**Hand-over after the visit: lidar robot vacuum cleaner, 50,000 a year**

The customer is a mid-priced household brand that has its goods made under contract. Its buyers live in flats with hard floors, rugs and low sofas. They want a robot that maps the rooms, vacuums, and wipes with water.

**Use**
- It runs under furniture with 105 mm clearance. The hard body must turn on the spot in a gap of 400 mm; soft bristles may reach further.
- Weight at most 4 kg empty.
- Suction 10 kPa, rated power 70 W, and 50 minutes at full power. Service centres handle 14.8 V packs, so stay with that.
- At least 0.25 L of dust and 0.3 L of water. Allow 0.5 kg for both. Emptying and refilling should take one trip to the sink.
- Travel at 0.25 m/s. Door sills reach 20 mm; most are bevelled.
- No falls down stairs, no wet carpets. Lifting the robot stops its drives, and the power key must cut them even if the software hangs.
- 70 dB(A) at most, at 1 m.
- EN 60335-2-2 for the machine, EN 62133 for the battery.

**Must fit what the brand already sells**
- Charging dock: 24 V, 1 A. Its two contacts are 92 mm apart and touch the underside 60 mm behind the front edge.
- Mop holder, clipped under the rear. Its locating ribs lie 162 mm from the robot's centre, at 24 and 28 degrees each side of the rear. We supply the water, not the holder.

**Price**
The brand will pay 110 US dollars ex works, packed.

**Our side**
We mould plastics and assemble. The tool room builds moulds with straight slides, but no collapsing cores. The line works by hand with electric screwdrivers, so parts should go in from one side at a time.

The designer's answer:

## What floor and furniture ask

Empty, the robot may weigh 4 kg; I plan for 3.5 kg. With 0.5 kg of dust and water that makes 4.0 kg, or 39 N. The load cases are:

- **Carpet:** at a rolling resistance of 0.12, 0.12 × 39 = 4.7 N of push.
- **One wheel on a bump:** it may briefly carry all 39 N.
- **Blocked inlet:** 10 kPa on every wall between inlet and fan.
- **Energy:** 70 W for 50 minutes is 58 Wh.

## Layout: turning circle, weight and the trip to the sink

| Choice | Taken | Alternative | Why it loses |
|---|---|---|---|
| Body | round, 342.6 mm | square front | to turn within 400 mm it could be only 2 × 200/√2 = 283 mm wide |
| Dust and water | one container, drawn out at the rear | dust bin under a top lid, separate tank | two things to carry, and another opening in the deck |
| Cells | four 21700, 5.1 Ah | four 18650, 3.4 Ah | 14.8 × 3.4 = 50 Wh, short of 58 |
| Wheel drive | brushed motor, spur gears | brushless hub motor | needs a costlier motor and driver for 0.145 N m × 8.6 rad/s = 1.2 W |

The price aim settles the last row, and keeps brushed motors on roller and side brush too.

The deck stands 77 mm above the floor. The lidar looks out of a turret that ends 95 mm above the floor, through windows between three posts.

The container puts weight behind the axle, so the battery goes in front. A full load still takes 0.5 × 9.81 × 114/120 = 4.7 N off the caster. Whether enough is left stays open until the centre of mass is worked out from the pieces' weights; if not, a rear skid must be added, though it would drag on the floor.

## Wheels that hang, a roller that floats

Each wheel sits on an arm pivoted 58 mm ahead of its axle. The arm drops 26 degrees: 58 × sin 26° = 25 mm. The motor lies on the pivot, so its lead hardly moves.

An extension spring pulls on a horn 29.5 mm above the pivot. It stretches 26.9 mm at 0.47 N/mm; with about 3 N of initial tension that is 16 N, or 16 × 29.5/58 = 8 N at the tyre. I estimate that each wheel carries 11 N, so the arm rests on its upper stop in normal driving and the body keeps its height.

The wheel overhangs its 688 ball bearing by 7 mm. On a bump the bearing takes 39 × 23.5/16.5 = 56 N, and a plain bore in the lid holds the shaft's other end with 17 N.

The roller housing pivots on its own motor's axis, 40 mm ahead of the roller. It moves 3 degrees down and 6 up, and rides on two runners. The roller's radius is 20.2 mm and its axis stands at 19.5, so its tips reach 0.7 mm into the floor. A roller fixed in the chassis couldn't follow a rug's edge.

| Axis | Estimated need | Motor and reduction | Available |
|---|---|---|---|
| Wheels | 4.7 N together | 3 mN m × 61 × 0.8 | 0.146 N m each, 8.3 N together |
| Roller | 0.03 N m | 8 mN m × 6.4 × 0.88 | 0.045 N m |
| Side brush | 0.02 N m | 1.2 mN m × 41 × 0.8 | 0.039 N m |
| Lidar | 2 mN m | 0.6 mN m × 5.8 by belt | 3.5 mN m before losses |

At the peak of 0.5 N m, the last wheel mesh carries 500/14.7 = 34 N. Over a face of 4.1 mm and module 0.7 that is about 34 MPa at the pinion's root. Acetal can take it briefly, so the bridge limits the motor's current.

## 10 kPa without the hum

A 48 mm impeller at 46,000 rpm has a tip speed of 116 m/s. With a pressure coefficient of 0.62, 0.62 × 1.2 × 116² = 10 kPa. I buy the blower balanced, with its driver.

It stands on three rubber seats under a foam gasket, and no screw ties it to the chassis. A foam silencer stands behind the right-hand grille.

Air runs from the roller through the dust room, mesh, foam and HEPA filter to the fan. A rubber boot on the roller housing wipes over the port in the chassis wall as the roller floats.

## Water beside electronics

Shell and base of the container are welded by ultrasound. The bead runs unbroken round the rim and between dust and water. A small pump wets the cloth through two check valves that open at 3 kPa; a full tank's head is about 0.5 kPa, so it can't siphon. The pump's contacts are potted. The carpet sensor stops the pump. The cloth stays damp, though, so the software must also keep a mopping robot off carpets.

## Touch, edges and power

The bumper slides back 4 mm. Its two springs give 1.5 N at rest and 3.1 N fully in, and two slanted switches tell the side of a hit. Four cliff sensors watch for stairs. A switch at each wheel reports lifting. The power key, held for 3 s, opens the main switch without the controller.

## Pieces, and what their processes ask

At 50,000 a year, moulds pay for nearly every plastic piece.

| Pieces | Material | Process and demand |
|---|---|---|
| Chassis, outer shells, bumper, wheel covers, roller housing, guard, ducts | PC-ABS | injection moulded; draft, straight slides |
| Gear cases and lids | PA6-GF30 | injection moulded; stiff between shafts |
| Gears | acetal, PA6 | injection moulded; thinned webs |
| Motor pinions | brass C360 | hobbed, pressed on |
| Container shell, base, lid | PC | injection moulded; weld bead on the shell |
| Turret cap, hatch, hubs, filter tray | ABS | injection moulded |
| Caster fork, latch | acetal | injection moulded |
| Tyres, side brush | TPE | moulded over their hubs |
| Roller core | ABS | sawn from an extruded profile |
| Boot, fan seats | EPDM | pressed |
| Air seals | foam | die cut from 3 mm sheet |
| Charging pads | brass C260 | stamped, nickel plated |
| Caster stem | steel C10C | cold headed |
| Boards | FR4 | etched, placed |

Battery, lidar, blower, pump, motors, bearings and sensors are bought.

## Leads, building and opening

The main board lies flat in the front half, with sockets round its edge. Wheel leads have slack at the pivots. Leads to the top lie in loops, so it can be lifted and then unplugged.

The chassis takes sensors, caster and bottom cover first. Roller, wheel modules, side brush drive, blower, duct and board then drop in from above. Battery and hatch follow from below, and the container from the rear. The finished top goes on with six screws from underneath, then bumper, roller guard and side brush.

The user opens the guard with two latches and changes the side brush with one screw. Four screws free the battery hatch.

## Against the brief

| Target | Verdict |
|---|---|
| 400 mm gap, 105 mm clearance | met: the axle lies 10 mm behind the centre, so the turning circle is 2 × (171.3 + 10) = 362.6 mm; height 95 mm |
| 4 kg | not shown yet: 3.5 kg is what I plan for, and the pieces' weights have to be added up from the model |
| 10 kPa | to be tested with the whole air path |
| 70 W | to be tested: blower, wheel, roller and side brush motors add up to 68.5 W, but everything at once may draw 5 A, 74 W. EN 60335-1 allows a motor-operated appliance 20% over its rated power, here 1.2 × 70 = 84 W |
| 14.8 V, 50 minutes | met for a new pack: 75 Wh/74 W = 61 minutes |
| 0.25 L dust | met: 65 × 126 × 46.7 mm less the filter tray is about 0.29 L; it leaves in one container with the water, so one trip to the sink does |
| 0.3 L water, 0.5 kg | about 80 cm² × 48 mm less pockets is some 0.35 L, but the filler's neck ends 5.5 mm below the tank's ceiling and traps about 0.04 L of air. The 0.31 L left is too close to call: to be measured, and the neck notched if it falls short; driving with a full load to be tested |
| 0.25 m/s | met: 82 rpm on a 35 mm radius is 0.30 m/s |
| 20 mm sills | bevelled: to be tested; square: missed, as the bumper strip's underside is at 12.5 mm. A higher strip alone won't do, as the caster's radius is only 12 mm; question to the brand before the moulds for chassis and bumper are ordered: may the robot turn back at square sills, or is a new underside, with a higher strip and a larger caster, worth its cost? The model that follows doesn't have it |
| Dock, mop holder | positions met: pads 92 mm apart, 60 mm behind the front; four notches at the given places; the hold of the holder's clips to be tested. Charging takes up to 16.8 V × 1 A = 17 W of the dock's 24 W; what losses and the 5 V rail add has to be worked out |
| Stairs, carpets, lifting | to be tested |
| Power key | met off the dock by the separate main switch, which then feeds all motors and the 5 V rail; missed on the dock, which feeds that rail too, so lidar and pump could run on there. The rail's converter must be fed through the main switch alone. The charger works without the rail, but a robot whose pack has run flat would then stay off, even when charged, until someone presses the key. The key is still to be tried on the dock before release |
| 70 dB(A), both standards | to be tested |
| 110 dollars | still to be costed, before any tooling is paid for; brushed motors, shared gears and one container serve it |
| Tool room and line | met: straight slides only; parts go in from one side at a time, though the hatch and the wheel springs are swung in |

The weak spots are the lightly loaded caster with a full container, square sills, and the power key on the dock.

design.py (build123d, millimetres) builds the pieces and their assembly, and ends with product, the parts list, where each made piece names the folder of its shop programs. Its other words: bodies: what moves as one, the first standing still; joins: how the copies of a body hold; joints: a tree, each at 0 in the pose drawn; after: joints that move first; flexible: thin and springy; stops: copies that meet at the end of a range; couples: gears, screws, belts and cables; followers: pushed along until they touch; rolls: how it runs on the floor; springs: their two ends; cables: drawn only; order: each copy with the way it comes from, and how far; show: about six seconds of the product at work; comes_out: pulls right out; along: threaded on before the wire is fixed; bends: pressed aside as the other moves; in_place: wound, tied or threaded where it sits; limbs: a latch, tab or flap that bends as part of its piece; yearly: how many are made in a year; spec: the ratings, loads, sizes and flows of such a product; turn: leaves its place by turning; drives: what moves each axis; tools: tool points with their payload. Part 1 of 5:

FILE: design.py
"""Robot vacuum cleaner with lidar and a combined dust and water container. x ahead, y to its left, z up."""

from functools import cache
from math import acos, atan2, cos, degrees, dist, hypot, pi, radians, sin, sqrt, tan

from build123d import *


# ---- Moulding and screws
DRAFT, RIB_DRAFT, SHUT_OFF_LEAN = 1, 0.6, 3  # the last where the halves of a mould close on each other
WALL, SKIN, DECK = 2, 2.5, 3  # inner pieces; chassis and outer shells; the two wide flats of the top
PILOT, CLEAR, BOSS = 2.3, 3.2, 6.4  # for 2.9 thread-forming screws
SMALL_PILOT, SMALL_CLEAR, SMALL_BOSS = 1.75, 2.4, 5.4  # for 2.2 thread-forming screws
SWITCH_PILOT, SWITCH_PIN, SWITCH_HOLES = 1.4, 1.9, 3.25  # each microswitch stands on a pin and takes a 1.8 screw
FOAM = 3  # sheet of the air seals, which are squeezed by a third
LEAD_IN, BARB = 0.3, 0.6  # the least chamfer of bores, seats and shaft ends; how far a snap catches
R_CORNER, R_SKIN_CORNER, R_ROOT = WALL / 2, SKIN / 2, 0.7  # inside corners of both walls; roots of thin ribs
GATE_ROOM = 0.8  # left free where the stub of a gate moves past another piece
BEAD = (0.7, 0.5)  # foot and height of the ridge that melts in an ultrasonic weld

# ---- Body
Z_BELLY, Z_LEDGE, Z_SEAM, Z_DECK, Z_TOP, Z_TURRET = 10, 17, 72.5, 74, 77, 95
Z_PAN, Z_FLOOR, Z_FLANGE, Z_CEILING = Z_BELLY + SKIN, Z_BELLY + 2 * SKIN, Z_LEDGE + SKIN, Z_DECK - DECK
R_REAR, R_FRONT, FLARE = 167, 156, 2.4  # radii at the seam; the wall widens downward by FLARE degrees
NOTCH_X, NOTCH_ANGLE = -8, 42  # the slanted step behind each end of the bumper
Z_WALL_FOOT, Z_SKIRT, Z_BAY = 11, 60.3, 64.1  # lower edges of the top shell: sides, front, over the container
R_BELLY, R_NOSE, NOSE_WALL = 145, 153.5, 2.8
BAND_WIDTH, BAND_DEPTH = 18, 0.6
GRILLE_Z, GRILLE_PITCH, GRILLE_ROWS, GRILLE_SLOT = 22, 4.15, 10, 2
GRILLE_COLUMNS, GRILLE_GROOVE, GRILLE_ANGLE = ((-94, -68.5), (-65.3, -37.6)), (-100, -21), 113
TOWERS = [(135, 55), (135, -55), (-18, 150), (-18, -150), (-84, 125), (-84, -125)]  # deep screw wells, for the top shell
PAN_WELL, FAN_WELL = (34, 65), (45, -61)  # shallow ones
Z_TOWER, Z_CUP, WELL_BORE, WELL_WALL = 62, 16.5, 9, 1.6
TOWER_ROOM = 1  # round the deep wells in the chassis, on the diameter: the two shallow ones alone locate the bottom cover
PLATE_SCREWS = [(-140, 50), (-140, -50), (-33, 148), (-33, -148), (80, 115), (80, -115), (138, 0)]
SHELL_SPRUE, CHASSIS_SPRUE = (-40, 25), (20, 15)  # the cover over each has a dimple for its stub
Z_TROUGH, R_TROUGH = 70, 49  # sunk seats in the deck

# ---- Turret and buttons
LIDAR_AT, R_CAP, R_CAP_DISC, R_OPENING = (28, 0), 35.5, 31, 39.5
Z_BROW, POST_ANGLES, POST_WIDTH = 85.5, (59, 180, -59), 6.5
R_TURRET_SCREWS, CAP_SCREW_ANGLES, LIDAR_SCREW_ANGLES = 43.5, (30, 150, 210, 330), (0, 118, 180, 310)
Z_LIDAR_EARS, Z_BELT, LIDAR_MOTOR_AT, R_HEAD_GROOVE, R_PULLEY = 64, 66, (17, 46), 29, 5
LIDAR_MOTOR_ANGLE, LIDAR_MOTOR_HOLES = degrees(atan2(*LIDAR_MOTOR_AT[::-1])), 8.5
PILL_AT, PILL_LENGTH, PILL_WIDTH, KEY_PITCH = (104, 0), 39, 16, 17
Z_PILL_PIVOT, Z_PILL_TUB, PILL_ROCK = 72.7, 71, 4
Z_KEY_BOARD, KEY_BOARD, KEY_BOARD_SCREWS = 66, (-17, 17, -21, 17), [(-10, -13), (10, 13)]

# ---- Bumper
R_BUMPER, BUMPER_FLARE, R_BUMPER_LIP, BUMPER_END, BUMPER_TRAVEL = 168.3, 1.3, 163, -4.5, 4
Z_STRIP, Z_BUMPER, R_STRIP, R_STRIP_IN, STRIP_STEP_X = 12.5, 21.2, 171.3, 149.5, 15
BUMPER_SCREW_ANGLES, R_BUMPER_SCREWS = (4, 41, -41, 68.5, -68.5, 83, -83), 160
BUMPER_RIB_ANGLES = (21, -21, 55, -55)
FRONT_WINDOW, FRONT_BLOCK, FRONT_FIELD = (-41.5, 41.5, 27, 65), (-14, 14, 27.6, 49.5), (-55, 55, 23, 67.5)
SIDE_WINDOW = (4.5, 51.5, 27, 64.5)
WINDOW_TABS, Z_WINDOW_TAB = (0, 34), 67  # each window is gated on a tab behind the bumper's wall: y of the front one, x of the side one
BUMPER_SPRING_Y, BUMPER_SPRING_Z, BUMPER_SPRING_X = 22, 52, (152.6, 162.6)
BUMPER_SWAY, BUMP_ANGLE, R_BUMP_SWITCH, Z_BUMP_SWITCH = 1.5, 28, 154.2, 22  # a hit from one side trips only that side's switch

# ---- Underside
CLIFF_ANGLES, R_CLIFF, CLIFF_SIZE = (15, -15, 78, -78), 148.8, (6, 18)
PAD_X, PAD_Y, PAD_SIZE, PAD_SHEET, PAD_TAB = 111, 46, (16, 21), 0.5, 6
CARPET_AT, CARPET_HOLE = (110.5, 75), 15
HATCH, HATCH_SCREWS = (61, 100.5, -67, 99.5), [(96.5, -63), (96.5, -21), (96.5, 21), (96.5, 95)]
BATTERY_BAY, Z_BATTERY_ROOF, PLUG_ROOM = (64.5, 90.5, -56, 90), 56, (69, 93, 87, 109)
HATCH_TONGUES, TONGUE = (-36, 2, 40, 78), (3.5, 10, 1.8)  # under its rear edge; their reach, width and thickness
RATING_LABEL, HATCH_LABEL, LABEL_DEPTH = (6, 56, -50.5, 50.5), (63.5, 92, -55.5, 55.5), 0.12  # shallow fields
BATTERY_AT, BATTERY_LENGTH, BATTERY_PLUG_AT, BATTERY_SOCKET = (76, 17.7), 143.6, (82, 95.5), (11, 6)
CASTER_AT, R_CASTER_WELL, CASTER_TRAIL, R_CASTER, CASTER_WIDTH = (118, 0), 23.5, 8, 12, 20
Z_CASTER_THRUST, Z_CASTER_BOSS, Z_STEM_HEAD, STEM, STEM_HEAD, STEM_LENGTH = 35, 45, 26, 5, (8, 1.5), 21.7
STEM_GROOVE = (4, Z_CASTER_BOSS + 0.1 - Z_STEM_HEAD, Z_CASTER_BOSS + 0.85 - Z_STEM_HEAD)  # for a DIN 6799 clip of 4
SENSOR_BOARDS, SENSOR_BOARD, Z_SENSOR_BOARD = [(144.5, 0), (150, -78)], (30, 17, 1.6), 42  # radius and angle of each
R_SPEAKER_SEAT, Z_SPEAKER = 156, 38
CABLE_FORKS = [((65, 50), 90, Z_BATTERY_ROOF + SKIN, 60), ((48, 75), 0, 45, 57), ((-62, 103), 90, 34, 55)]  # place, way, foot and seat of each
R_SILENCER, SILENCER = 156, (60, 46, 4)
Z_BOARD, BOARD_SCREWS = 61, [(84, -47), (84, 66), (127, -13), (127, 13)]
BOARD_OUTLINE = [(76, -76), (112, -76), (124, -64), (124, -44), (134, -34), (134, 34), (124, 44), (124, 64), (106, 88), (76, 88)]

# the mouth of each socket on the main board, and the way that it faces
PLUGS = {"right lift switch": (76, -60.5, 180), "pump": (76, -53, 180), "right side cliff": (76, -39, 180), "fan": (76, -27, 180), "lidar": (76, 11.8, 180),
         "lidar motor": (76, 29, 180), "speaker": (76, 36.5, 180), "roller": (76, 45, 180), "left side cliff": (76, 54, 180), "battery": (76, 78.5, 180),
         "left wheel": (97.5, 88, 90), "carpet": (114.6, 76.5, 36.9), "left bump switch": (120, 69.3, 36.9), "left front cliff": (129, 39, 45), "dock": (134, 22, 0),
         "front sensors": (134, -22.5, 0), "right front cliff": (129, -39, -45), "right bump switch": (120.6, -67.4, -45), "brush": (115.4, -72.6, -45),
         "side sensors": (102, -76, -90), "right wheel": (87.5, -76, -90), "left lift switch": (76, 61.7, 180), "keys": (113, -32, -90)}
KEY_BOARD_PLUG = (9, -21)  # the socket at the key board's edge

# ---- Gears: module and teeth
PINION_TEETH, SHIFT, BACKLASH = 13, 0.3, 0.08
FIRST, SECOND, THIRD = (0.5, 32), (0.6, 36), (0.7, 36)
WHEEL_GEAR, BRUSH_GEAR, IDLER, ROLLER_GEAR = (0.7, 42), (0.7, 28), (0.7, 30), (0.7, 30)
CASE_DEPTH, CASE_WALL, GEAR_ROOM = 12, 1.8, 0.7
LEVEL_A, LEVEL_B = (2.7, 6.8), (7.2, 11.3)  # the two planes of gears, from the face that the motor sits on
MOTOR_PINION_BORE, ROLLER_PINION_BORE, PINION_LEAD_IN, PINION_GRIP = 2, 2.38, 0.2, 0.04  # reamed; the crests of the shafts' knurls bite into them
PIN, PIN_LENGTH, PIN_FLOOR, PIN_BORE, DOG = 2, 14, 0.8, 2.1, 6.8  # gear pins; across the flats of the output shafts
THRUST_BOSS, R_GEAR_GATE, GEAR_GATE = 4.2, 2.9, 1.2  # the gears' gates run outside the bosses that they bear on
BEARING, IDLE_BEARING, SEAT_GRIP, SHAFT_GRIP = (8, 16, 5), (4, 9, 4), 0.2, 0.04  # sealed 688 and 684 ball bearings: bore, outside, width; their press fits
ROLLER_BEARINGS = (1, 10.5)  # where the two of the roller's gear begin

# ---- Drive wheels
R_WHEEL, TYRE_WIDTH, TREAD_BLOCKS, TREAD_DEPTH, AXLE_X = 35, 19, 22, 1.5, -10
PIVOT_X, Z_PIVOT, ARM_Y, WHEEL_DROP = 48, 35, 122, 26  # degrees of drop
WELL_Y, WELL_STEP, WELL_X, OPENING_X = (100.5, 138.5), (-31, 123), (-51, 63.8), 33
Z_HOOD, HORN_HEIGHT, HORN_WIDTH, ANCHOR_X, SPRING_Y = 59.3, 29.5, 9, -26, 132.5
COVER_SCREWS, LIFT_SWITCH_AT = [(-39, 131), (72.5, 116), (26, 92.5)], (41, 110)
TRUNNION, R_SLEEVE = 8, 13.6

# ---- Main roller
ROLLER_X, ROLLER_Z, R_ROLLER, R_CORE, R_TUNNEL = -28, 19.5, 20.2, 12, 21
ROLLER_Y, TUNNEL_Y = (-81, 66.5), (-85, 70)  # the core's ends; the inside of the end walls
FLOAT_X, FLOAT_DOWN, FLOAT_UP, Z_HOUSING = 12, 3, 6, 13.3  # pivot, degrees of float from a level floor, the housing's foot
GUARD, Z_GUARD, Z_RUNNER, MOUTH = (-65.5, -2.5, -94.5, 86), 3, 0.1, (-49.4, -12, -83, 69)
LATCH_Y, HOOK_Y, WIRE_Y, WIRE_X, WIRE = (-48, 36), (-60, 48), (-43, 33), (-46.5, -9.5), 1.2
LATCH_BLADE, BLADE_WIDTH, FINGER_ROOM, GUARD_STOP_Y = (-58.3, -56.8), 12, 24, (-72, 60)  # of the guard's two latches
ROLLER_DOG, DOG_PLAY, DOG_LENGTH = (2.2, 3.9), 0.4, 6  # width and reach of its four lugs; how far they go into the roller
WIRE_TOP, WIRE_BEND = Z_GUARD + 4.5, 1.5
THROAT, PORT = (-32, 20, 21, 33), (-35, 23, 23.5, 33.5)  # y and z of the way out of the roller housing, and of the port into the container

# ---- Side brush
BRUSH_AT, BRUSH_ANGLE, R_BRUSH, R_BRUSH_ARM, R_BRUSH_HUB, R_DISH = (94, -101), 4, 92, 39, 14, 17.5
BRUSH_SLOPE, Z_BRUSH_ARM, Z_BRUSH_CASE, R_BLEND = 9, 9.8, 35.6, 34
R_HUB_RIM, Z_HUB_RIM, Z_HUB_WALL = 11.4, 5, 12  # the hard hub in the rubber ring

# ---- Fan and ducts
FAN_AT, FAN_ROOM, R_FAN_FEET, FAN_FEET_ANGLES = (32, -47.5), (2, 62, -78, -17), 25, (0, 135, 225)
Z_STATOR, Z_IMPELLER, Z_SHROUD, R_STATOR, R_IMPELLER, R_INLET = 29, 33.8, 40, 27.4, 24, 11
FAN_SHAFT, FAN_FOOT, FAN_SOCKET, FAN_PEG, FAN_CUSHION = 3, 8, 5.6, 3.2, 2.5  # a rubber seat lies between each foot and its peg
Z_DUCT, Z_DUCT_LID, DUCT_SCREWS = 48.5, 66, [(12, -13.2), (50, -13.2), (58, -74.5)]
OUTLET = (-50, 26, 50.5, 58)  # y and z of the way from the filter to the fan

# ---- Container
BAY_X, BAY_CORNER, BAY_TIP, BAY_WALL = -71.5, 76.5, (-104.5, 132.3), 3
BIN_GAP, Z_BIN_SEAM, Z_BIN, EAR_Y = 2, 15, 63.7, 92
DUST_Y, DUST_X, PARTITION, FILTER, Z_FILTER, Z_RECESS, LEDGE = 63, -144, 3, (-120, -78.6, -57, 33), 35.5, 59.2, 2
Z_HEPA, HEPA_HEIGHT, HEPA_GAP = Z_FILTER + 4.9, 9.6, 2
Z_LID, HINGE_X, HINGE_Y, HINGE_PIN = Z_BIN - SKIN, FILTER[1] - SKIN, 57.5, 12  # the lid's underside and axis; where its pins begin, and their length
DETENT_X, DETENT_Y, Z_DETENT, Z_TRAY_CATCH = -126, 61.2, 51, 50  # the legs that hold the lid shut, and the filter tray on it
GUTTER_AT, R_GUTTER, R_GUTTER_DOTS, GUTTER_DOT_ANGLES = (-8, 0), (118, 134), 127, (151, 180, 209)
EAR_X, GRIP_X, GRIP_HALF = -131, -155, 30  # the ends of the recesses for the chassis' ears and for the fingers
FILLER_AT, CONTACTS_AT, CONTACT_PITCH = (-118, 95), (-118, -100), 7
PUMP_AT, PUMP_PLATE, PUMP_PLATE_SPRUE, DRIP_AT = (-99, -83), (28, 13.5), (9.5, 3.8), (-93, 71)
PUMP_BORE, PUMP_LEAD_IN, PUMP_GROOVE = 11.4, (1.3, 20), (2.3, 4.4)  # squeezes the O-ring by a fifth; length and angle of its lead-in (ISO 3601-2); the ring's groove
LATCH_X, LATCH_HALF, Z_LATCH_FLOOR, LATCH_TRAVEL, LATCH_SCREW = (-164.5, -155), 15, 32, 2.5, (-152.2, 0)
THUMB_HALF, Z_THUMB = 11, 48.7  # the latch's pocket for the thumb
COLLAR, Z_COLLAR, VALVE = (6, 13), 56.5, (6, 9)  # the cup in which the pump's contacts are potted; the body of a check valve

# ---- Loudspeaker
SPEAKER_D = 36  # outside diameter
SPEAKER_H = 5.5  # depth over all
SPEAKER_RIM = 2.4  # width of the gasket on the rim
SPEAKER_RIM_H = 0.7  # gasket thickness
SPEAKER_TRAY = 3  # basket depth, rim to floor
SPEAKER_FLOOR = 29  # diameter of the basket's floor
SPEAKER_CUP = 16  # magnet cup diameter
SPEAKER_VENT = 3  # vents in the floor

SIDES = (1, -1)  # left, right


# ---- Outlines and features
def polar(r, angle, about=(0, 0)):
    return about[0] + r * cos(radians(angle)), about[1] + r * sin(radians(angle))


def slope(angle):
    return tan(radians(angle))


def disc(r, at=(0, 0)):
    return Face(Wire.make_circle(r, Plane((*at, 0))))


def discs(d, places):
    return [disc(d / 2, at) for at in places]


def polygon(points, r=0):
    turn = sum(a[0] * b[1] - a[1] * b[0] for a, b in zip(points, [*points[1:], points[0]]))
    face = Face(Wire.make_polygon([(*p, 0) for p in (points if turn > 0 else points[::-1])]))
    return face.fillet_2d(r, face.vertices()) if r else face


def rect(x0, x1, y0, y1, r=0, grow=0):
    (x0, x1), (y0, y1) = sorted((x0, x1)), sorted((y0, y1))
    return polygon([(x0 - grow, y0 - grow), (x1 + grow, y0 - grow), (x1 + grow, y1 + grow), (x0 - grow, y1 + grow)], r)


def centred(length, width, r=0, at=(0, 0)):
    return rect(at[0] - length / 2, at[0] + length / 2, at[1] - width / 2, at[1] + width / 2, r)


def bar(a, b, width):
    """A straight rib from a to b."""
    return Pos(*a) * Rot(0, 0, degrees(atan2(b[1] - a[1], b[0] - a[0]))) * rect(0, dist(a, b), -width / 2, width / 2)


def slot(a, b, width):
    return (bar(a, b, width) + disc(width / 2, a) + disc(width / 2, b)).face()


def hexagon(flats):
    return polygon([polar(flats / sqrt(3), 60 * k) for k in range(6)])


def knurl(root, crest, ridges=12):
    """The section of a straight knurl, whose crests are sized to a round."""
    return (disc(crest / 2) & polygon([polar((root if k % 2 else 1.7 * crest - 0.7 * root) / 2, 180 * k / ridges) for k in range(2 * ridges)])).face()


def inset(points, by):
    """The corners of a polygon whose sides are moved inward."""
    way = 1 if sum(a[0] * b[1] - a[1] * b[0] for a, b in zip(points, [*points[1:], points[0]])) > 0 else -1
    moved = []
    for a, b, c in zip([points[-1], *points], points, [*points[1:], points[0]]):
        m, n = [(way * (p[1] - q[1]) / dist(p, q), way * (q[0] - p[0]) / dist(p, q)) for p, q in ((a, b), (b, c))]
        k = by / (1 + m[0] * n[0] + m[1] * n[1])
        moved.append((b[0] + k * (m[0] + n[0]), b[1] + k * (m[1] + n[1])))
    return moved


def both_sides(points):
    return [(x, side * y) for side in SIDES for x, y in points]


def mirrored(points):
    """A whole outline from its left half."""
    return [*points, *[(x, -y) for x, y in points[::-1]]]


def prisms(outlines, z0, z1, draft=DRAFT, on=Plane.XY):
    """Extrusions that have their outline at z0 and narrow toward z1 by the draft."""
    solids = []
    for outline in outlines if isinstance(outlines, list) else [outlines]:
        for face in outline.faces():
            solid = Solid.extrude(Pos(0, 0, z0) * face, (0, 0, z1 - z0))
            if draft:
                walls = [f for f in solid.faces() if abs(f.normal_at().Z) < 0.01]
                solid = solid.draft(walls, Plane((0, 0, z0), z_dir=(0, 0, z1 - z0)), draft)
            solids.append(on.location * solid)
    return solids


def prism(*sizes, **options):
    return prisms(*sizes, **options)[0]


def pad(*sizes, **options):
    add(prisms(*sizes, **options))


def pocket(*sizes, **options):
    add(prisms(*sizes, **options), mode=Mode.SUBTRACT)


def bore(d, places, z0, z1, on=Plane.XY):
    pocket(discs(d, places), z0, z1, 0, on=on)


def pilot(d, places, mouth, end, on=Plane.XY):
    """A deep hole, which has its size at the mouth."""
    pocket(discs(d, places), mouth, end, RIB_DRAFT, on=on)


def lead_in(outlines, mouth, depth):
    """The chamfer at the mouth of holes; depth is signed the way that they go."""
    pocket(outlines, mouth + depth, mouth, -45)


def end_chamfer(part, end, size):
    """Breaks the outer edge of the lowest (0) or highest (-1) face."""
    chamfer(part.faces().sort_by(Axis.Z)[end].outer_wire().edges(), size)


def inside_corners(part):
    """The edges in which two faces meet in a sharp hollow corner."""
    sides = {}
    for face in part.faces():
        for edge in face.edges():
            sides.setdefault(edge, []).append((face.normal_at(edge @ 0.5), edge % 0.5))
    return ShapeList(edge for edge, ((a, way), *others) in sides.items() if others and a.cross(others[0][0]).dot(way) < -0.5)


def at_level(*levels):
    return lambda edge: any(all(abs((edge @ t).Z - z) < 0.01 for t in (0, 0.5, 1)) for z in levels)


def taller(height):
    return lambda edge: abs((edge @ 1 - edge @ 0).Z) > max(height, 0.9 * edge.length)


def rounded(solid, r, *rules):
    """A solid with a fillet on each edge that one of the rules picks."""
    return solid.fillet(r, [edge for edge in solid.edges() if any(rule(edge) for rule in rules)])


def footed(solids, z, r):
    """Walls, ribs or bosses with the fillet that joins each to a floor or ceiling at height z"""
    footings = []
    for solid in solids if isinstance(solids, list) else [solids]:
        floor = prism(disc(200), z, z + (-20 if solid.center().Z > z else 20), 0)
        joined = solid + floor
        footings.append(joined.fillet(r, inside_corners(joined).filter_by(at_level(z))) - floor)
    return footings


def blend(builder, r, *rules):
    """Fillets the inside corners that one of the rules picks"""
    fillet([edge for edge in inside_corners(builder.part) if any(rule(edge) for rule in rules)], r)


def weld_bead(strips, z, way):
    """The energy director on a rim: the mould forms it, and the weld melts it flat"""
    return prisms(strips, z, z + way * BEAD[1], 30)


def turned(points, rounds=None, at=(0, 0)):
    """A profile of (radius, z) revolved about z; rounds gives corners their fillets, by number."""
    face = polygon(points)
    for k, r in (rounds or {}).items():
        face = face.fillet_2d(r, [face.vertices().sort_by_distance((*points[k], 0))[0]])
    return Pos(*at) * Solid.revolve(Plane.XZ.location * face, 360, Axis.Z)


ALONG_X = Plane.YZ  # outlines in (y, z), extruded along +x
ALONG_Y = Plane.XZ  # outlines in (x, z), extruded along -y


def across(outline, y0, y1):
    """An outline in (x, z), extruded from y0 to y1."""
    return prism(outline, -y0, -y1, 0, on=ALONG_Y)


def flank(z, depth=0):
    """Radius of the body's wall at a height, or of a surface that lies deeper."""
    return R_REAR + (Z_SEAM - z) * slope(FLARE) - depth


def body_cone(depth):
    return turned([(0, 0), (flank(0, depth), 0), (flank(80, depth), 80), (0, 80)])


def bumper_radius(z, depth=0):
    return R_BUMPER + (Z_TOP - z) * slope(BUMPER_FLARE) - depth


def bumper_cone(depth):
    return Rot(0, 0, 180) * turned([(0, 0), (bumper_radius(0, depth), 0), (bumper_radius(90, depth), 90), (0, 90)])


def deck_outline(depth):
    """The top seen from above: full radius behind, set back in front of the two notches."""
    corner = polar(-depth, NOTCH_ANGLE, (NOTCH_X, R_FRONT))
    behind = polygon(mirrored([polar(-40, NOTCH_ANGLE + 90, corner), polar(40, NOTCH_ANGLE + 90, corner), (-200, 200)]))
    face = ((disc(R_REAR - depth) & behind).face() + disc(R_FRONT - depth)).face()
    face = face.fillet_2d(4.5 - depth, [v for v in face.vertices() if abs(v.Y) > 100 and hypot(v.X, v.Y) > R_REAR - depth - 0.01])
    return face.fillet_2d(3.2 + depth, [v for v in face.vertices() if abs(v.Y) > 100 and hypot(v.X, v.Y) < R_FRONT - depth + 0.01])


def pill_outline(grow=0):
    reach = (PILL_LENGTH - PILL_WIDTH) / 2
    return slot((-reach, 0), (reach, 0), PILL_WIDTH + 2 * grow)


def turret_screws(angles):
    return [polar(R_TURRET_SCREWS, a, LIDAR_AT) for a in angles]


def beside(centre, offsets):
    return [(centre[0] + x, centre[1] + y) for x, y in offsets]


# ---- Top
def make_top_plate():
    with BuildPart() as plate:
        pad(deck_outline(0), Z_SEAM + 0.2, Z_TOP, FLARE)
        fillet(plate.faces().sort_by(Axis.Z)[-1].edges(), 1.6)
        pocket(deck_outline(1.6), Z_SEAM + 0.2, Z_DECK, 0)
        keyhole = (disc(R_OPENING + 4.2, LIDAR_AT) + rect(-180, 0, -BAND_WIDTH / 2 - 1, BAND_WIDTH / 2 + 1)).face()
        keyhole = keyhole.fillet_2d(12, [v for v in keyhole.vertices() if -30 < v.X < 0])
        pocket(keyhole, Z_TOP + 0.01, Z_TOP - BAND_DEPTH, 60)  # sunk band and the rim round the turret
        add(turned([(0, 70), (R_OPENING, 70), (R_OPENING, Z_TOP - 1.4), (R_OPENING + 2.4, Z_TOP - 0.5), (0, Z_TOP - 0.5)], at=LIDAR_AT), mode=Mode.SUBTRACT)
        pocket(Pos(*PILL_AT) * pill_outline(0.35), Z_TOP, Z_SEAM, 0)
        pocket(rect(PILL_AT[0] + PILL_LENGTH / 2 + 1.5, R_FRONT - 3, -0.6, 0.6), Z_TOP, Z_TOP - 0.25, 45)  # hairline to the nose
        pad(discs(SMALL_BOSS, PLATE_SCREWS), Z_DECK, Z_TROUGH)
        bore(SMALL_PILOT, PLATE_SCREWS, Z_TROUGH, Z_TOP - 1.4)
        pocket(disc(5, SHELL_SPRUE), Z_DECK, Z_DECK + GATE_ROOM, 60)
    return plate.part


def shell_reliefs(draft=RIB_DRAFT):
    """What the top shell leaves open under its rim: for the container and for the bumper."""
    return [prism(rect(-200, BAY_X, -BAY_TIP[1] - 0.6, BAY_TIP[1] + 0.6), 0, Z_BAY, draft), prism(rect(NOTCH_X - 0.6, 200, -200, 200), 0, Z_SKIRT, draft)]


def grille(side):
    """The grooves and slots of one side."""
    rows = [GRILLE_Z + k * GRILLE_PITCH for k in range(GRILLE_ROWS)]
    grooves = Compound([across(rect(*GRILLE_GROOVE, z - 1.3, z + 1.3), side * 120, side * 180) for z in rows])
    slots = Compound([across(rect(*x, z - GRILLE_SLOT / 2, z + GRILLE_SLOT / 2), side * 120, side * 180) for z in rows for x in GRILLE_COLUMNS])
    return [grooves - body_cone(0.6), slots - body_cone(SKIN + 1)]


def make_top_shell():
    with BuildPart() as shell:
        pad(deck_outline(0), Z_SEAM, Z_WALL_FOOT, -FLARE)
        pad(deck_outline(1.85), Z_SEAM, Z_DECK, 0)  # spigot for the top plate
        inside = prism(deck_outline(SKIN - (Z_SEAM - WALL - Z_CEILING) * slope(FLARE)), Z_CEILING, Z_WALL_FOOT - 1, -FLARE)
        add(rounded(inside, 1.6, at_level(Z_CEILING)), mode=Mode.SUBTRACT)
        pocket([rect(ANCHOR_X - 5, AXLE_X + 17, side * (WELL_Y[0] - 3), side * (SPRING_Y + 5), 3) for side in SIDES], Z_DECK, Z_CEILING, 0)  # for the wheel covers
        add(shell_reliefs(), mode=Mode.SUBTRACT)
        # seats for turret, top plate and buttons
        pill = Pos(*PILL_AT)
        add(footed(prism(disc(R_TROUGH + WALL, LIDAR_AT), Z_CEILING, Z_TROUGH - WALL), Z_CEILING, R_CORNER))
        pad(discs(10, PLATE_SCREWS), Z_CEILING, Z_TROUGH - WALL)
        pad([pill * pill_outline(2.4), pill * centred(6.4, 28)], Z_CEILING, Z_PILL_TUB - WALL, 0)
        add(rounded(prism(disc(R_TROUGH, LIDAR_AT), Z_DECK, Z_TROUGH), R_CORNER, at_level(Z_TROUGH)), mode=Mode.SUBTRACT)
        pocket(discs(6.4, PLATE_SCREWS), Z_DECK, Z_TROUGH)
        pocket(pill * pill_outline(0.6), Z_DECK, Z_PILL_TUB, 0)
        pocket(pill * centred(2.7, 24.6), Z_DECK, Z_PILL_PIVOT - 1.35, 0)
        pocket(pill * centred(1.8, 24 + 2 * GATE_ROOM), Z_DECK, Z_PILL_PIVOT - 0.9, 0)  # clears the gate on a trunnion's end
        pocket([disc(R_CAP, LIDAR_AT), pill * centred(25, 9, 3)], Z_DECK, Z_BAY, 0)
        bore(SMALL_CLEAR, PLATE_SCREWS, Z_DECK, Z_BAY)
        # bosses
        turret, keys = turret_screws(CAP_SCREW_ANGLES + LIDAR_SCREW_ANGLES), beside(PILL_AT, KEY_BOARD_SCREWS)
        pad(discs(SMALL_BOSS, turret), Z_TROUGH - WALL, Z_LIDAR_EARS)
        pad(discs(SMALL_BOSS, keys), Z_CEILING, Z_KEY_BOARD + 1)
        add(footed(prisms(discs(BOSS, TOWERS), Z_CEILING, Z_TOWER), Z_CEILING, R_CORNER))
        pilot(SMALL_PILOT, turret_screws(CAP_SCREW_ANGLES), Z_TROUGH, Z_LIDAR_EARS)
        pilot(SMALL_PILOT, turret_screws(LIDAR_SCREW_ANGLES), Z_LIDAR_EARS, Z_TROUGH)
        pilot(SMALL_PILOT, keys, Z_KEY_BOARD, Z_DECK - 1)
        pilot(PILOT, TOWERS, Z_TOWER, Z_CEILING + 0.5)
        # ribs that bear on the roof of the container's bay, and keepers over what stands in slots
        ribs = [bar((-148, y), (-76, y), 1.5) for y in (-66, -22, 22, 66)] + [bar((x, -84), (x, 84), 1.5) for x in (-84, -106, -128)]
        add(footed(prisms(ribs, Z_CEILING, Z_BAY + SKIN, RIB_DRAFT), Z_CEILING, R_ROOT))
        for r, angle in SENSOR_BOARDS:
            pad([Rot(0, 0, angle) * centred(4, 1.6, at=(r + 0.3, y)) for y in (-9, 9)], Z_CEILING, Z_SENSOR_BOARD + SENSOR_BOARD[1] + 0.2, RIB_DRAFT)
        pad(Rot(0, 0, GRILLE_ANGLE) * centred(8, 1.8, at=(R_SPEAKER_SEAT, 0)), Z_CEILING, Z_SPEAKER + SPEAKER_D / 2 + 0.2, RIB_DRAFT)
        pad([Rot(0, 0, -GRILLE_ANGLE) * centred(5, 1.6, at=(R_SILENCER + 1.5, y)) for y in (-12, 20)], Z_CEILING, Z_FLOOR + SILENCER[1] + 0.2, RIB_DRAFT)
        pad(centred(9.6, 16.6, 2, CONTACTS_AT), Z_CEILING, Z_BAY + 2, RIB_DRAFT)  # socket of the pump's contacts
        pocket(centred(6, 13, 1, CONTACTS_AT), Z_BAY + 2, Z_CEILING - 3, 0)
        pocket(centred(4, 11, 1, CONTACTS_AT), Z_CEILING - 3, Z_CEILING, 0)
        pocket(centred(6, 4, at=(CONTACTS_AT[0] + 4, CONTACTS_AT[1])), Z_BAY + 2, Z_CEILING, RIB_DRAFT)
        add(grille(1) + grille(-1), mode=Mode.SUBTRACT)
    return shell.part


def make_turret_cap():
    inner, foot = R_CAP - WALL, R_CAP + 0.4
    with BuildPart() as cap:
        add(turned([(0, Z_TURRET), (R_CAP_DISC, Z_TURRET), (R_CAP_DISC + 0.2, 91.6), (R_CAP - 0.15, 91), (R_CAP, Z_BROW), (inner, Z_BROW),
                    (inner - 0.1, 89.3), (R_CAP_DISC - 1.8, 89.7), (R_CAP_DISC - 2, Z_TURRET - WALL), (0, Z_TURRET - WALL)], {1: 2.2, 3: 1.5}))
        add(turned([(foot + 0.15, Z_TROUGH), (foot + 2.6, Z_TROUGH), (foot + 2.4, Z_TOP - 0.6), (foot, Z_TOP - 0.6)], {2: 0.8}))
        post = turned([(inner, Z_BROW), (inner + 0.2, Z_TOP - 3), (foot + 1, Z_TOP - 3), (foot + 1, Z_TOP - 0.6), (foot, Z_TOP + 1), (R_CAP, Z_BROW)])
        half = POST_WIDTH / 2
        neck = polygon([(side * y, z) for side in SIDES for y, z in [(half - 0.15, Z_TROUGH), (half, Z_BROW), (half + 4, Z_BROW), (half + 4, Z_TURRET)][::side]])
        neck = neck.fillet_2d(1.5, [v for v in neck.vertices() if abs(abs(v.X) - half) < 0.01])  # the windows' round corners
        add([post & (Rot(0, 0, a) * prism(neck, 20, 45, 0, on=ALONG_X)) for a in POST_ANGLES])
        lugs = [polar(R_TURRET_SCREWS, a) for a in CAP_SCREW_ANGLES]
        pad([Rot(0, 0, a) * rect(foot + 1, R_TURRET_SCREWS + 4, -4, 4, 1.5) for a in CAP_SCREW_ANGLES], Z_TROUGH, Z_TROUGH + WALL, 0)
        bore(SMALL_CLEAR, lugs, Z_TROUGH, Z_DECK)
    return cap.part


def make_button_pill():
    """A rocker: each end works one switch."""
    foot = Z_PILL_TUB + PILL_LENGTH / 2 * slope(PILL_ROCK)
    with BuildPart() as pill:
        pad(pill_outline(), Z_PILL_PIVOT, Z_TOP + 0.3)
        fillet(pill.faces().sort_by(Axis.Z)[-1].edges(), 0.6)
        pad(pill_outline(), Z_PILL_PIVOT, foot, 0)
        add(across(disc(1.2, (0, Z_PILL_PIVOT)), -12, 12))  # trunnions
        add(rounded(prism(pill_outline(-1.4), foot - 1, Z_TOP - 1.2), R_CORNER, at_level(Z_TOP - 1.2)), mode=Mode.SUBTRACT)
        pad(discs(2.6, [(side * KEY_PITCH / 2, 0) for side in SIDES]), Z_TOP - 1.2, Z_KEY_BOARD + 3.6)
    return pill.part


# ---- Bumper
BUMPER_SCREWS = [polar(R_BUMPER_SCREWS, a) for a in BUMPER_SCREW_ANGLES]


def skids(width):
    """Bars across the bumper's bosses, which span the openings that these move in"""
    return [Rot(0, 0, a) * centred(width, 14, 0.5, (R_BUMPER_SCREWS, 0)) for a in BUMPER_SCREW_ANGLES]


def at_bump_switch(side, r0, r1, t0, t1):
    """A rectangle by its radii, and by its distances from the switch's middle, away from the nose."""
    return Rot(0, 0, side * BUMP_ANGLE) * rect(r0, r1, side * t0, side * t1)


def bumper_half():
    """The ends lean, as the halves of the mould close along them"""
    return prism(rect(BUMPER_END - 0.5, 200, -200, 200), Z_STRIP + WALL + 0.2, Z_TURRET, SHUT_OFF_LEAN)


def bumper_room():
    under = Z_TOP - SKIN
    return Rot(0, 0, 180) * turned([(0, 0), (bumper_radius(0, SKIN), 0), (bumper_radius(under, SKIN), under), (0, under)], {2: 0.8})


def bumper_throat():
    """What can be reached from above, past the lip."""
    under = Z_TOP - SKIN
    return Rot(0, 0, 180) * turned([(0, 0), (R_BUMPER_LIP - under * slope(SHUT_OFF_LEAN), 0), (R_BUMPER_LIP, under), (R_BUMPER_LIP, 110), (0, 110)])


def strip_relief():
    return prism(rect(STRIP_STEP_X, 200, -200, 200), Z_STRIP + WALL, Z_BUMPER, SHUT_OFF_LEAN)


def window_openings():
    front = prism(rect(*FRONT_WINDOW, 4), 150, 200, 0, on=ALONG_X) - bumper_cone(9.5)
    field = prism(rect(*FRONT_FIELD, 5), 150, 200, 0, on=ALONG_X) - bumper_cone(0.2)
    side = across(rect(*SIDE_WINDOW, 4.5), -140, -200) - bumper_cone(9.5)
    return front, field, side


def make_bumper():
    with BuildPart() as bumper:
        add(Rot(0, 0, 180) * turned([(R_BUMPER_LIP, 0), (bumper_radius(0), 0), (R_BUMPER, Z_TOP), (R_BUMPER_LIP, Z_TOP)], {2: 2.4}))
        add(bumper_half(), mode=Mode.INTERSECT)
        add([bumper_room(), strip_relief()], mode=Mode.SUBTRACT)
        # ribs behind the screw bosses, each with a flange as wide as its boss, and the fingers for the two switches
        ribs = prisms([Rot(0, 0, a) * rect(R_BUMPER_SCREWS, R_BUMPER - 0.8, -1.1, 1.1) for a in BUMPER_SCREW_ANGLES], Z_TOP - SKIN + 0.5, Z_BUMPER, RIB_DRAFT)
        ribs += prisms([Rot(0, 0, a) * centred(5.8, 5.8, at=(R_BUMPER_SCREWS, 0)) for a in BUMPER_SCREW_ANGLES], Z_FLANGE + 0.2, Z_TOP - SKIN + 0.5, -BUMPER_FLARE)
        add([rib - bumper_throat() for rib in ribs])
        ribs = [Rot(0, 0, a) * rect(R_BUMPER_LIP + 0.2, R_BUMPER - 0.8, -1.1, 1.1) for a in BUMPER_RIB_ANGLES]
        ribs += [at_bump_switch(side, R_BUMPER_LIP + 0.2, R_BUMPER - 0.8, 2.1, 4.6) for side in SIDES]
        pad(ribs, Z_TOP - SKIN + 0.5, Z_BUMPER, RIB_DRAFT)
        add(list(window_openings()), mode=Mode.SUBTRACT)
        bosses = prisms(discs(5.8, BUMPER_SCREWS), Z_FLANGE + 0.2, SIDE_WINDOW[2]) + prisms(skids(3.6), Z_FLANGE + 0.2, Z_FLANGE + 2.2)
        add([boss & bumper_throat() for boss in bosses])
        pilot(SMALL_PILOT, BUMPER_SCREWS, Z_FLANGE, SIDE_WINDOW[2] - 1)
    return bumper.part


def countersinks(places, z):
    return [turned([(0, z), (2.3, z), (SMALL_CLEAR / 2 - 0.1, z + 1.2), (0, z + 1.2)], at=at) for at in places]


def make_bumper_strip():
    top, wall = Z_STRIP + WALL, bumper_radius(Z_BUMPER)
    with BuildPart() as strip:
        lip = [(R_STRIP_IN, Z_STRIP), (R_STRIP - 1.2, Z_STRIP), (R_STRIP, top), (R_STRIP - 0.2, Z_BUMPER - 2.5), (wall + 0.3, Z_BUMPER - 0.2), (wall - 1.6, Z_BUMPER - 0.2), (wall - 1.8, top), (R_STRIP_IN, top)]
        add(Rot(0, 0, 180) * turned(lip, {1: 1.2, 3: 2, 6: R_CORNER}))
        pocket(polygon(mirrored([(12, 140), (BUMPER_END, 166), (BUMPER_END, 200), (-200, 200)])), 0, Z_TOP, 0)
        pocket(rect(-20, STRIP_STEP_X + 0.2, -200, 200), top, Z_TOP, -SHUT_OFF_LEAN)  # the bumper's ends come down here
        reliefs = [Rot(0, 0, a) * rect(140, 158, -17, 17, 4) for a in CLIFF_ANGLES]
        pocket([*reliefs, rect(140, 152, -18, 18, 1), disc(R_DISH + 3, BRUSH_AT)], 0, top, 0)
        pad(discs(7.6, BUMPER_SCREWS) + skids(1.6), top, Z_LEDGE - 0.2)  # shoulders under the chassis flange
        pad(discs(4.54, BUMPER_SCREWS), Z_LEDGE - 0.2, Z_FLANGE + 0.2, RIB_DRAFT)  # these move in its openings
        pocket(discs(SMALL_CLEAR, BUMPER_SCREWS), Z_STRIP, Z_BUMPER, -RIB_DRAFT)
        add(countersinks(BUMPER_SCREWS, Z_STRIP), mode=Mode.SUBTRACT)
    return strip.part


def make_front_window():
    y0, y1, z0, z1 = FRONT_WINDOW
    with BuildPart() as window:
        add((prism(rect(*FRONT_WINDOW, 3.9, -0.1), 150, 185, 0, on=ALONG_X) & bumper_cone(0.1)) - bumper_cone(SKIN))
        wings = [rect(y0 - 3, y0 + 2, z0 + 3, z1 - 3), rect(y1 + 3, y1 - 2, z0 + 3, z1 - 3), rect(WINDOW_TABS[0] - 3, WINDOW_TABS[0] + 3, z1 - 3, Z_WINDOW_TAB)]  # weld flanges
        add([(wing & bumper_cone(SKIN)) - bumper_cone(SKIN + 1.4) for wing in prisms(wings, 150, 185, 0, on=ALONG_X)])
        add((prism(rect(*FRONT_BLOCK, 4), 165, 175, 8, on=ALONG_X) & bumper_cone(-1.4)) - bumper_cone(1))
        add(prism(rect(*FRONT_BLOCK, 2.5, -1.8), 165, 175, 8, on=ALONG_X) & bumper_cone(0.4), mode=Mode.SUBTRACT)
        seats = [(side * BUMPER_SPRING_Y, BUMPER_SPRING_Z) for side in SIDES]
        add([seat & bumper_cone(1) for seat in prisms([d - disc(1, at) for d, at in zip(discs(6.6, seats), seats)], BUMPER_SPRING_X[1], 170, -DRAFT, on=ALONG_X)])
        pad([d - disc(1, at) for d, at in zip(discs(4.4, seats), seats)], BUMPER_SPRING_X[1], BUMPER_SPRING_X[1] - 2.5, DRAFT, on=ALONG_X)
    return window.part


def make_side_window():
    x0, x1, z0, z1 = SIDE_WINDOW
    with BuildPart() as window:
        add((across(rect(*SIDE_WINDOW, 4.4, -0.1), -140, -185) & bumper_cone(0)) - bumper_cone(SKIN))
        flange = (rect(x0 - 2.5, x1 + 1.5, z0 + 2.5, z1 - 2, 2) + rect(WINDOW_TABS[1] - 3, WINDOW_TABS[1] + 3, z1 - 3, Z_WINDOW_TAB)).face()
        add((across(flange, -140, -185) & bumper_cone(SKIN)) - bumper_cone(SKIN + 1.4))  # weld flange
        add(across(rect(x0 + 4, x1 - 4, z0 + 4.5, z1 - 4, 2), -140, -185) - bumper_cone(1.5), mode=Mode.SUBTRACT)
    return window.part


# ---- Container
def bay_points(gap):
    """The bay's walls, or an outline that keeps a gap from them."""
    return inset(mirrored([(BAY_X, BAY_CORNER), BAY_TIP, (-220, BAY_TIP[1])]), gap)


def bin_points(depth):
    points = bay_points(0.6 + depth)
    return [(min(x, BAY_X - BIN_GAP - depth), y) for x, y in points]


def bin_outline(depth):
    return (polygon(bin_points(depth)) & disc(flank(Z_BIN_SEAM, depth))).face()


def dust_outline(grow):
    """The dust room: square to the front wall, round behind."""
    return (rect(BAY_X - BIN_GAP - 1, -200, -DUST_Y - grow, DUST_Y + grow) & disc(200 + grow, (DUST_X + 200, 0))).face()


def lid_outline(grow, front):
    """The lid covers the whole dust room, and a ledge round it."""
    return (dust_outline(LEDGE + grow) & rect(front, -200, -100, 100)).face()


def hinge_bores(d, y0, y1):
    return [across(disc(d / 2, (HINGE_X, Z_LID)), side * y0, side * y1) for side in SIDES]


def tray_sides(half, near, far):
    """A rectangle on each side of the filter tray, by its distances from the wall."""
    x0, x1, y0, y1 = FILTER
    return [rect((x0 + x1) / 2 - half, (x0 + x1) / 2 + half, y + side * near, y + side * far) for side, y in zip(SIDES, (y1, y0))]


def bin_ports():
    return prisms([rect(*PORT, 2), rect(*OUTLET, 2)], BAY_X - BIN_GAP - 3.9, BAY_X + 30, 0, on=ALONG_X)


SEAL_FACE = (OUTLET[0] - 6, OUTLET[1] + 6, Z_BIN_SEAM, Z_BIN)  # y and z of the flat that the seals bear on
CONTACTS = beside(CONTACTS_AT, [(0, side * CONTACT_PITCH / 2) for side in SIDES])
PUMP_SCREWS = beside(PUMP_AT, [(side * 10.5, 0) for side in SIDES])
HINGE_BOSS_X, BIN_FRONT = HINGE_X - 3.9, BAY_X - BIN_GAP - SKIN  # the rear of the lid's two bosses; the foot of the front wall, inside
RECESS_X = BIN_FRONT - (Z_RECESS - Z_BIN_SEAM) * slope(DRAFT)


def container_bead():
    """Runs unbroken round the rim and along the wall between water and dust."""
    rim, partition = (SKIN - BEAD[0]) / 2, (PARTITION - BEAD[0]) / 2
    strips = (bin_outline(rim) - bin_outline(rim + BEAD[0])) + ((dust_outline(partition + BEAD[0]) - dust_outline(partition)) & bin_outline(SKIN / 2))
    return weld_bead(strips, Z_BIN_SEAM, -1)

def make_container_shell():
    under = Z_BIN - SKIN
    bosses = [rect(HINGE_BOSS_X, RECESS_X + 1, side * DUST_Y, side * (HINGE_Y + HINGE_PIN)) for side in SIDES]
    latch_gate = lambda grow: centred(3.6 + 2 * grow, 2 * (GATE_ROOM + grow), grow, (sum(LATCH_X) / 2, LATCH_HALF - 0.2))
    channels = [rect(HINGE_X - 1.7, HINGE_X + 1.7, side * (HINGE_Y + HINGE_PIN), side * 110) for side in SIDES]
    with BuildPart() as shell:
        pad(polygon(bin_points(0)), Z_BIN_SEAM, Z_BIN)
        add(body_cone(0), mode=Mode.INTERSECT)
        room = (prism(polygon(bin_points(SKIN)), Z_BIN_SEAM, under) & body_cone(SKIN)) - prism(dust_outline(PARTITION), under, Z_BIN_SEAM, RIB_DRAFT)
        room = rounded(room, R_SKIN_CORNER, at_level(under), taller(20))
        # the lid's ledge and hinge, and the pockets of latch, filler and contacts
        kept = [*footed(prism(dust_outline(LEDGE + 2.2), under, Z_RECESS - WALL), under, R_CORNER),
                *prisms([rect(HINGE_BOSS_X, BAY_X, side * DUST_Y, side * 110) for side in SIDES], under, Z_RECESS - WALL),
                prism(rect(-175, LATCH_X[1] + WALL, -LATCH_HALF - WALL, LATCH_HALF + WALL), under, Z_LATCH_FLOOR - WALL),
                prism(latch_gate(WALL), under, Z_LATCH_FLOOR - WALL),
                prism(disc(6.6, LATCH_SCREW), under, Z_BIN - 5), prism(disc(SMALL_BOSS / 2, LATCH_SCREW), under, Z_BIN - 11),
                prism(disc(13, FILLER_AT), under, Z_BIN - 4), prism(disc(9.8, FILLER_AT), under, Z_BIN - 8),
                ring(centred(COLLAR[0] + 3, COLLAR[1] + 3, 2.5, CONTACTS_AT), centred(*COLLAR, 1, CONTACTS_AT), under, Z_COLLAR)]
        add(room - kept, mode=Mode.SUBTRACT)
        add(rounded(prism(dust_outline(0), Z_RECESS, Z_BIN_SEAM, -RIB_DRAFT) & prism(rect(BIN_FRONT, -200, -100, 100), Z_BIN_SEAM, Z_RECESS), R_CORNER, taller(20)), mode=Mode.SUBTRACT)
        pocket(lid_outline(0, RECESS_X) - bosses, Z_RECESS, Z_BIN, -DRAFT)
        pad([rect(DETENT_X - 1.5, DETENT_X + 1.5, side * (DETENT_Y + 0.2), side * (DUST_Y + 0.5)) for side in SIDES], Z_RECESS, Z_DETENT, RIB_DRAFT)  # the lid's legs catch under these
        pocket(channels, Z_LID - 1.7, Z_BIN, -DRAFT)  # the hinge pins are pressed in along these
        add(hinge_bores(PIN, DUST_Y - 1, HINGE_Y + HINGE_PIN + 1), mode=Mode.SUBTRACT)
        pad(rect(*SEAL_FACE), BAY_X - BIN_GAP, BAY_X - BIN_GAP - 1.4, 0, on=ALONG_X)
        add(bin_ports(), mode=Mode.SUBTRACT)
        pocket([rect(*LATCH_X, -LATCH_HALF, LATCH_HALF), latch_gate(0)], Z_LATCH_FLOOR, Z_BIN, -RIB_DRAFT)  # with a groove for the latch's gate
        pocket(rect(-175, LATCH_X[0] + 1, -THUMB_HALF, THUMB_HALF), Z_LATCH_FLOOR, Z_BIN, -RIB_DRAFT)
        pad([rect(LATCH_X[1], LATCH_X[1] + 1, side * 12.2, side * 13.8) for side in SIDES], Z_LATCH_FLOOR, Z_BIN - 1, 0)  # rails of the latch
        pad(disc(2.1, (sum(LATCH_X) / 2, 0)), Z_LATCH_FLOOR, Z_LATCH_FLOOR + 2.5)
        pocket([disc(4.8, LATCH_SCREW), rect(LATCH_SCREW[0], DUST_X, -3, 3)], Z_BIN, Z_BIN - 3, 0)  # opened toward the lid, to clear its gate
        pilot(SMALL_PILOT, [LATCH_SCREW], Z_BIN - 3, Z_BIN - 9.6)
        pocket(disc(11, FILLER_AT), Z_BIN, Z_BIN - 2, 0)
        pocket(disc(8, FILLER_AT), Z_BIN - 8, Z_BIN, -RIB_DRAFT)
        bore(2, CONTACTS, Z_BIN, under)
        bore(5.2, CONTACTS, Z_BIN, Z_BIN - 0.6)
        tip, corner = [Vector(at) for at in inset(bin_points(0), (Z_BIN - Z_BIN_SEAM) * slope(DRAFT))[-2:]]
        pocket(bar(*[tuple(corner + (tip - corner) * t)[:2] for t in (0.32, 0.62)], 5), Z_BIN, Z_BIN - 1.3, 60)  # ramp for the spring contacts
    return shell.part


def make_container_base():
    floor, ear = Z_BELLY + SKIN, Z_PAN + 0.1
    drips = both_sides([DRIP_AT])
    with BuildPart() as base:
        pad(bin_outline(0), Z_BIN_SEAM, Z_BELLY, 2)
        middle = rect(GRIP_X + WALL, 0, -EAR_Y + WALL, EAR_Y - WALL)
        # tongues centre the shell's walls over their bead, and keep the melt in
        tank = (bin_outline(2.75) - dust_outline(2.7)).face()
        tongues = [tank.fillet_2d(R_SKIN_CORNER, tank.vertices()) - (bin_outline(4) - dust_outline(3.8)), (bin_outline(2.75) - bin_outline(4)) & dust_outline(-0.5)]
        pad(tongues, Z_BIN_SEAM, Z_BIN_SEAM + 1.2, 0)
        pocket((bin_outline(4) & middle).face() - (dust_outline(3.8) - dust_outline(0.5)), Z_BIN_SEAM, floor)
        pocket([(rect(0, EAR_X, side * EAR_Y, side * 160, 6) & disc(R_REAR + 0.2)).face() for side in SIDES], Z_BELLY, ear, 0)  # rests on the chassis
        pocket((rect(GRIP_X, -200, -GRIP_HALF, GRIP_HALF, 9) & disc(R_REAR + 0.2)).face(), Z_BELLY, ear, 0)
        inner, outer = [(rect(front, -200, -half, half) & disc(r, GUTTER_AT)).face() for front, half, r in zip((0, -79), (DRIP_AT[1] - 12, DRIP_AT[1] + 6), R_GUTTER)]
        dots = [polar(R_GUTTER_DOTS, a, GUTTER_AT) for a in GUTTER_DOT_ANGLES]
        pocket((outer - inner - centred(40, 22, at=PUMP_AT)).face() - discs(6.6, dots), Z_BELLY, Z_BELLY + 0.6, 0)  # spreads the water over the cloth
        pocket(discs(3, dots), Z_BELLY, Z_BELLY + 0.6, 30)
        pocket([Rot(0, 0, side * a) * rect(158, 166, -0.7, 0.7) for side in SIDES for a in (152, 156)], Z_BELLY, Z_BELLY + 0.8, 0)  # for the mop holder
        pad(discs(6, drips), floor, floor + 2)
        pad(discs(2.8, drips), floor + 2, floor + 6.5, 0)  # spigots of the check valves
        pad(discs(2.8, drips), floor + 6.5, floor + 7, 25)
        pocket(discs(10, drips), Z_BELLY, Z_BELLY + 1.3, 20)
        pocket(discs(3.4, drips), Z_BELLY, floor, 10)
        pilot(1.2, drips, floor, floor + 7)
        pad(centred(PUMP_PLATE[0] + 3, PUMP_PLATE[1] + 3, 4, PUMP_AT), floor, floor + 1.6, 0)
        pad(disc(7.9, PUMP_AT), floor, floor + 4)
        pad(discs(5, PUMP_SCREWS), floor, floor + 8)
        pocket(centred(*PUMP_PLATE, 3, PUMP_AT), Z_BELLY, Z_BELLY + 1.6, 0)
        pocket(discs(3.4, beside(PUMP_AT, [PUMP_PLATE_SPRUE])), Z_BELLY + 1.6, Z_BELLY + 1.6 + GATE_ROOM, 30)  # for the stub of the plate's sprue
        r, seat, (length, angle) = PUMP_BORE / 2, Z_BELLY + 2.6, PUMP_LEAD_IN  # the seat of the pump's flange, and the bore for its O-ring
        add(turned([(0, Z_BELLY), (6.6, Z_BELLY), (6.6, seat), (r + length * slope(angle), seat), (r, seat + length), (r, floor + 4), (0, floor + 4)], {3: 0.2, 4: 1}, PUMP_AT), mode=Mode.SUBTRACT)
        pilot(SMALL_PILOT, PUMP_SCREWS, Z_BELLY + 1.6, floor + 6.8)
    return base.part


def make_pump_plate():
    screws = [(x - PUMP_AT[0], 0) for x, y in PUMP_SCREWS]
    with BuildPart() as plate:
        with BuildSketch():
            RectangleRounded(PUMP_PLATE[0] - 0.4, PUMP_PLATE[1] - 0.4, 2.8)
        extrude(amount=1.6)
        bore(SMALL_CLEAR, screws, 0, 2)
        add(countersinks(screws, 0), mode=Mode.SUBTRACT)
    return plate.part


def filter_notch():
    """The way out of the filter tray, and the room for the lid's skirt over it."""
    y0, y1, z0, z1 = OUTLET
    return prisms(rect(FILTER[1] - 4, FILTER[1] + 5, y0, y1), z0, Z_TOP, -SHUT_OFF_LEAN) + prisms(rect(FILTER[1] - 1.7, FILTER[1] + 5, -100, 100), z1 - 0.1, Z_TOP, 0)


def make_filter_tray():
    x0, x1, y0, y1 = FILTER
    with BuildPart() as tray:
        pad(tray_sides(5.7, -1, 3.9), Z_RECESS, Z_TRAY_CATCH, RIB_DRAFT)  # sleeves for the lid's hooks
        pocket(tray_sides(4.2, -1, 2.6), Z_TRAY_CATCH, Z_RECESS, -RIB_DRAFT)
        pad(rect(*FILTER, 2), Z_RECESS, Z_FILTER, RIB_DRAFT)
        pocket(rect(*FILTER, 1, -1.5), Z_RECESS, Z_FILTER + 1.5, RIB_DRAFT)
        add(filter_notch(), mode=Mode.SUBTRACT)
        with BuildSketch(Plane.XY.offset(Z_FILTER)):
            with Locations(((x0 + x1) / 2, (y0 + y1) / 2)), GridLocations(18, 21, 2, 4):
                RectangleRounded(16, 19, 1)
        extrude(amount=1.5, mode=Mode.SUBTRACT)
    return tray.part


def lid_leg(x, width, side, y, catch, barb, ramp):
    """A springy leg under the lid, whose outer face lies at y; its barb points outward."""
    section = [(-1.3, Z_LID), (0, Z_LID), (0, catch), (barb, catch - ramp), (barb, catch - ramp - 0.5), (-0.3, catch - ramp - 2.5), (-1.15, catch - ramp - 2.5)]
    return prism(polygon([(y + side * t, z) for t, z in section]), x - width, x + width, 0, on=ALONG_X) & prism(centred(width, 20, at=(x, y)), Z_LID, Z_FILTER, RIB_DRAFT)


def make_container_lid():
    """Swings up with the filter on it, and lays the whole dust room open"""
    x0, x1, y0, y1 = FILTER
    half, grip = DUST_Y - 0.3, DETENT_X - 5.5
    with BuildPart() as lid:
        pad(lid_outline(-0.3, HINGE_BOSS_X - 1.2), Z_LID, Z_BIN, 0)
        pad(rect(HINGE_BOSS_X - 2, HINGE_X, -half, half), Z_LID, Z_BIN, 0)
        add([across(disc(SKIN, (HINGE_X, Z_LID)) & rect(HINGE_X, x1, Z_LID, Z_BIN), -half, half), *hinge_bores(2 * SKIN, HINGE_Y - 0.2, half)])
        pad(rect(x1 - 1.6, x1, -half, half), Z_LID, OUTLET[3], RIB_DRAFT)  # skirt, on which the filter gasket bears
        add(hinge_bores(PIN_BORE, HINGE_Y - 0.2, DUST_Y), mode=Mode.SUBTRACT)
        pad([centred(1.4, 8, at=(x, y)) for x in (x0 + 5, x1 - 5) for y in (y0 + 10, y1 - 10)], Z_LID, Z_HEPA + HEPA_HEIGHT, RIB_DRAFT)  # hold the filter down
        add([lid_leg((x0 + x1) / 2, 8, side, y + side * 2.5, Z_TRAY_CATCH - 0.1, BARB + 0.1, 0) for side, y in zip(SIDES, (y1, y0))])  # hooks for the tray
        add([lid_leg(DETENT_X, 6, side, side * DETENT_Y, Z_DETENT + 0.25, 0.9, 0.9) for side in SIDES])  # these hold it shut
        pad(centred(15.6, 34, 5, (grip, 0)), Z_LID, Z_BIN - 7.8)
        pocket([centred(12, 14, 3.2, (grip, side * 8.2)) for side in SIDES], Z_BIN, Z_BIN - 6)  # for finger and thumb
    return lid.part


def make_lid_seal():
    """Glued under the lid; it bears on the container's ledge and on the filter tray's rim"""
    x0, x1, y0, y1 = FILTER
    front = HINGE_BOSS_X - 0.2
    with BuildPart() as seal:
        with BuildSketch():
            add(lid_outline(-0.3, front))
            add(lid_outline(-LEDGE - 1.5, front - 5), mode=Mode.SUBTRACT)
            add(rect(x0, x1 - 2, y0, y1, 0, 0.2))
            add(rect(x0 + 3, x1, y0 + 3, y1 - 3), mode=Mode.SUBTRACT)
        extrude(amount=FOAM)
    return seal.part


def make_latch():
    """The thumb reaches into its pocket and presses down, while the fingers pull at the grip under the container"""
    x0, x1 = LATCH_X
    foot, top, nose, seat = Z_LATCH_FLOOR + LATCH_TRAVEL, Z_BIN - 3, 0.4 - flank(Z_THUMB), Z_THUMB - 1.6
    hook = polygon([(x0 + 0.4, top), (x0 + 0.5, Z_BAY + 1.9), (x0 + 1.8, Z_BAY + 1.9), (x0 + 5.2, Z_BAY - 1), (x0 + 5.3, top)])
    with BuildPart() as latch:
        pad(rect(x0 + 0.2, x1 - 0.2, -LATCH_HALF + 0.2, LATCH_HALF - 0.2, 0.6), foot, top, RIB_DRAFT)
        pad([rect(x1 - 1, x1 - 0.15, side * 12.4, side * 13.6) for side in SIDES], Z_THUMB, top, 0)  # runners: it can't tilt and let the seals go
        pad(rect(nose, x0 + 2, 0.3 - THUMB_HALF, THUMB_HALF - 0.3, 1), foot, Z_THUMB, RIB_DRAFT)
        pocket(rect(-175, x1 - 1.9, -THUMB_HALF, THUMB_HALF, 2), Z_THUMB, top, -RIB_DRAFT)
        add([across(hook, side * 10, side * 16) & prism(rect(x0, x1, side * (THUMB_HALF + 0.3), side * (LATCH_HALF - 0.7)), top, Z_CEILING) for side in SIDES])
        pocket([rect(x0 + 1.6, x1 - 1.6, -LATCH_HALF + 1.8, LATCH_HALF - 1.8, 0.6), rect(nose + 1.7, x0 + 3, 2 - THUMB_HALF, THUMB_HALF - 2, 0.6)], foot, seat, RIB_DRAFT)
        pad(disc(2.1, (sum(LATCH_X) / 2, 0)) - disc(0.8, (sum(LATCH_X) / 2, 0)), seat, seat - 2.5)
    return latch.part
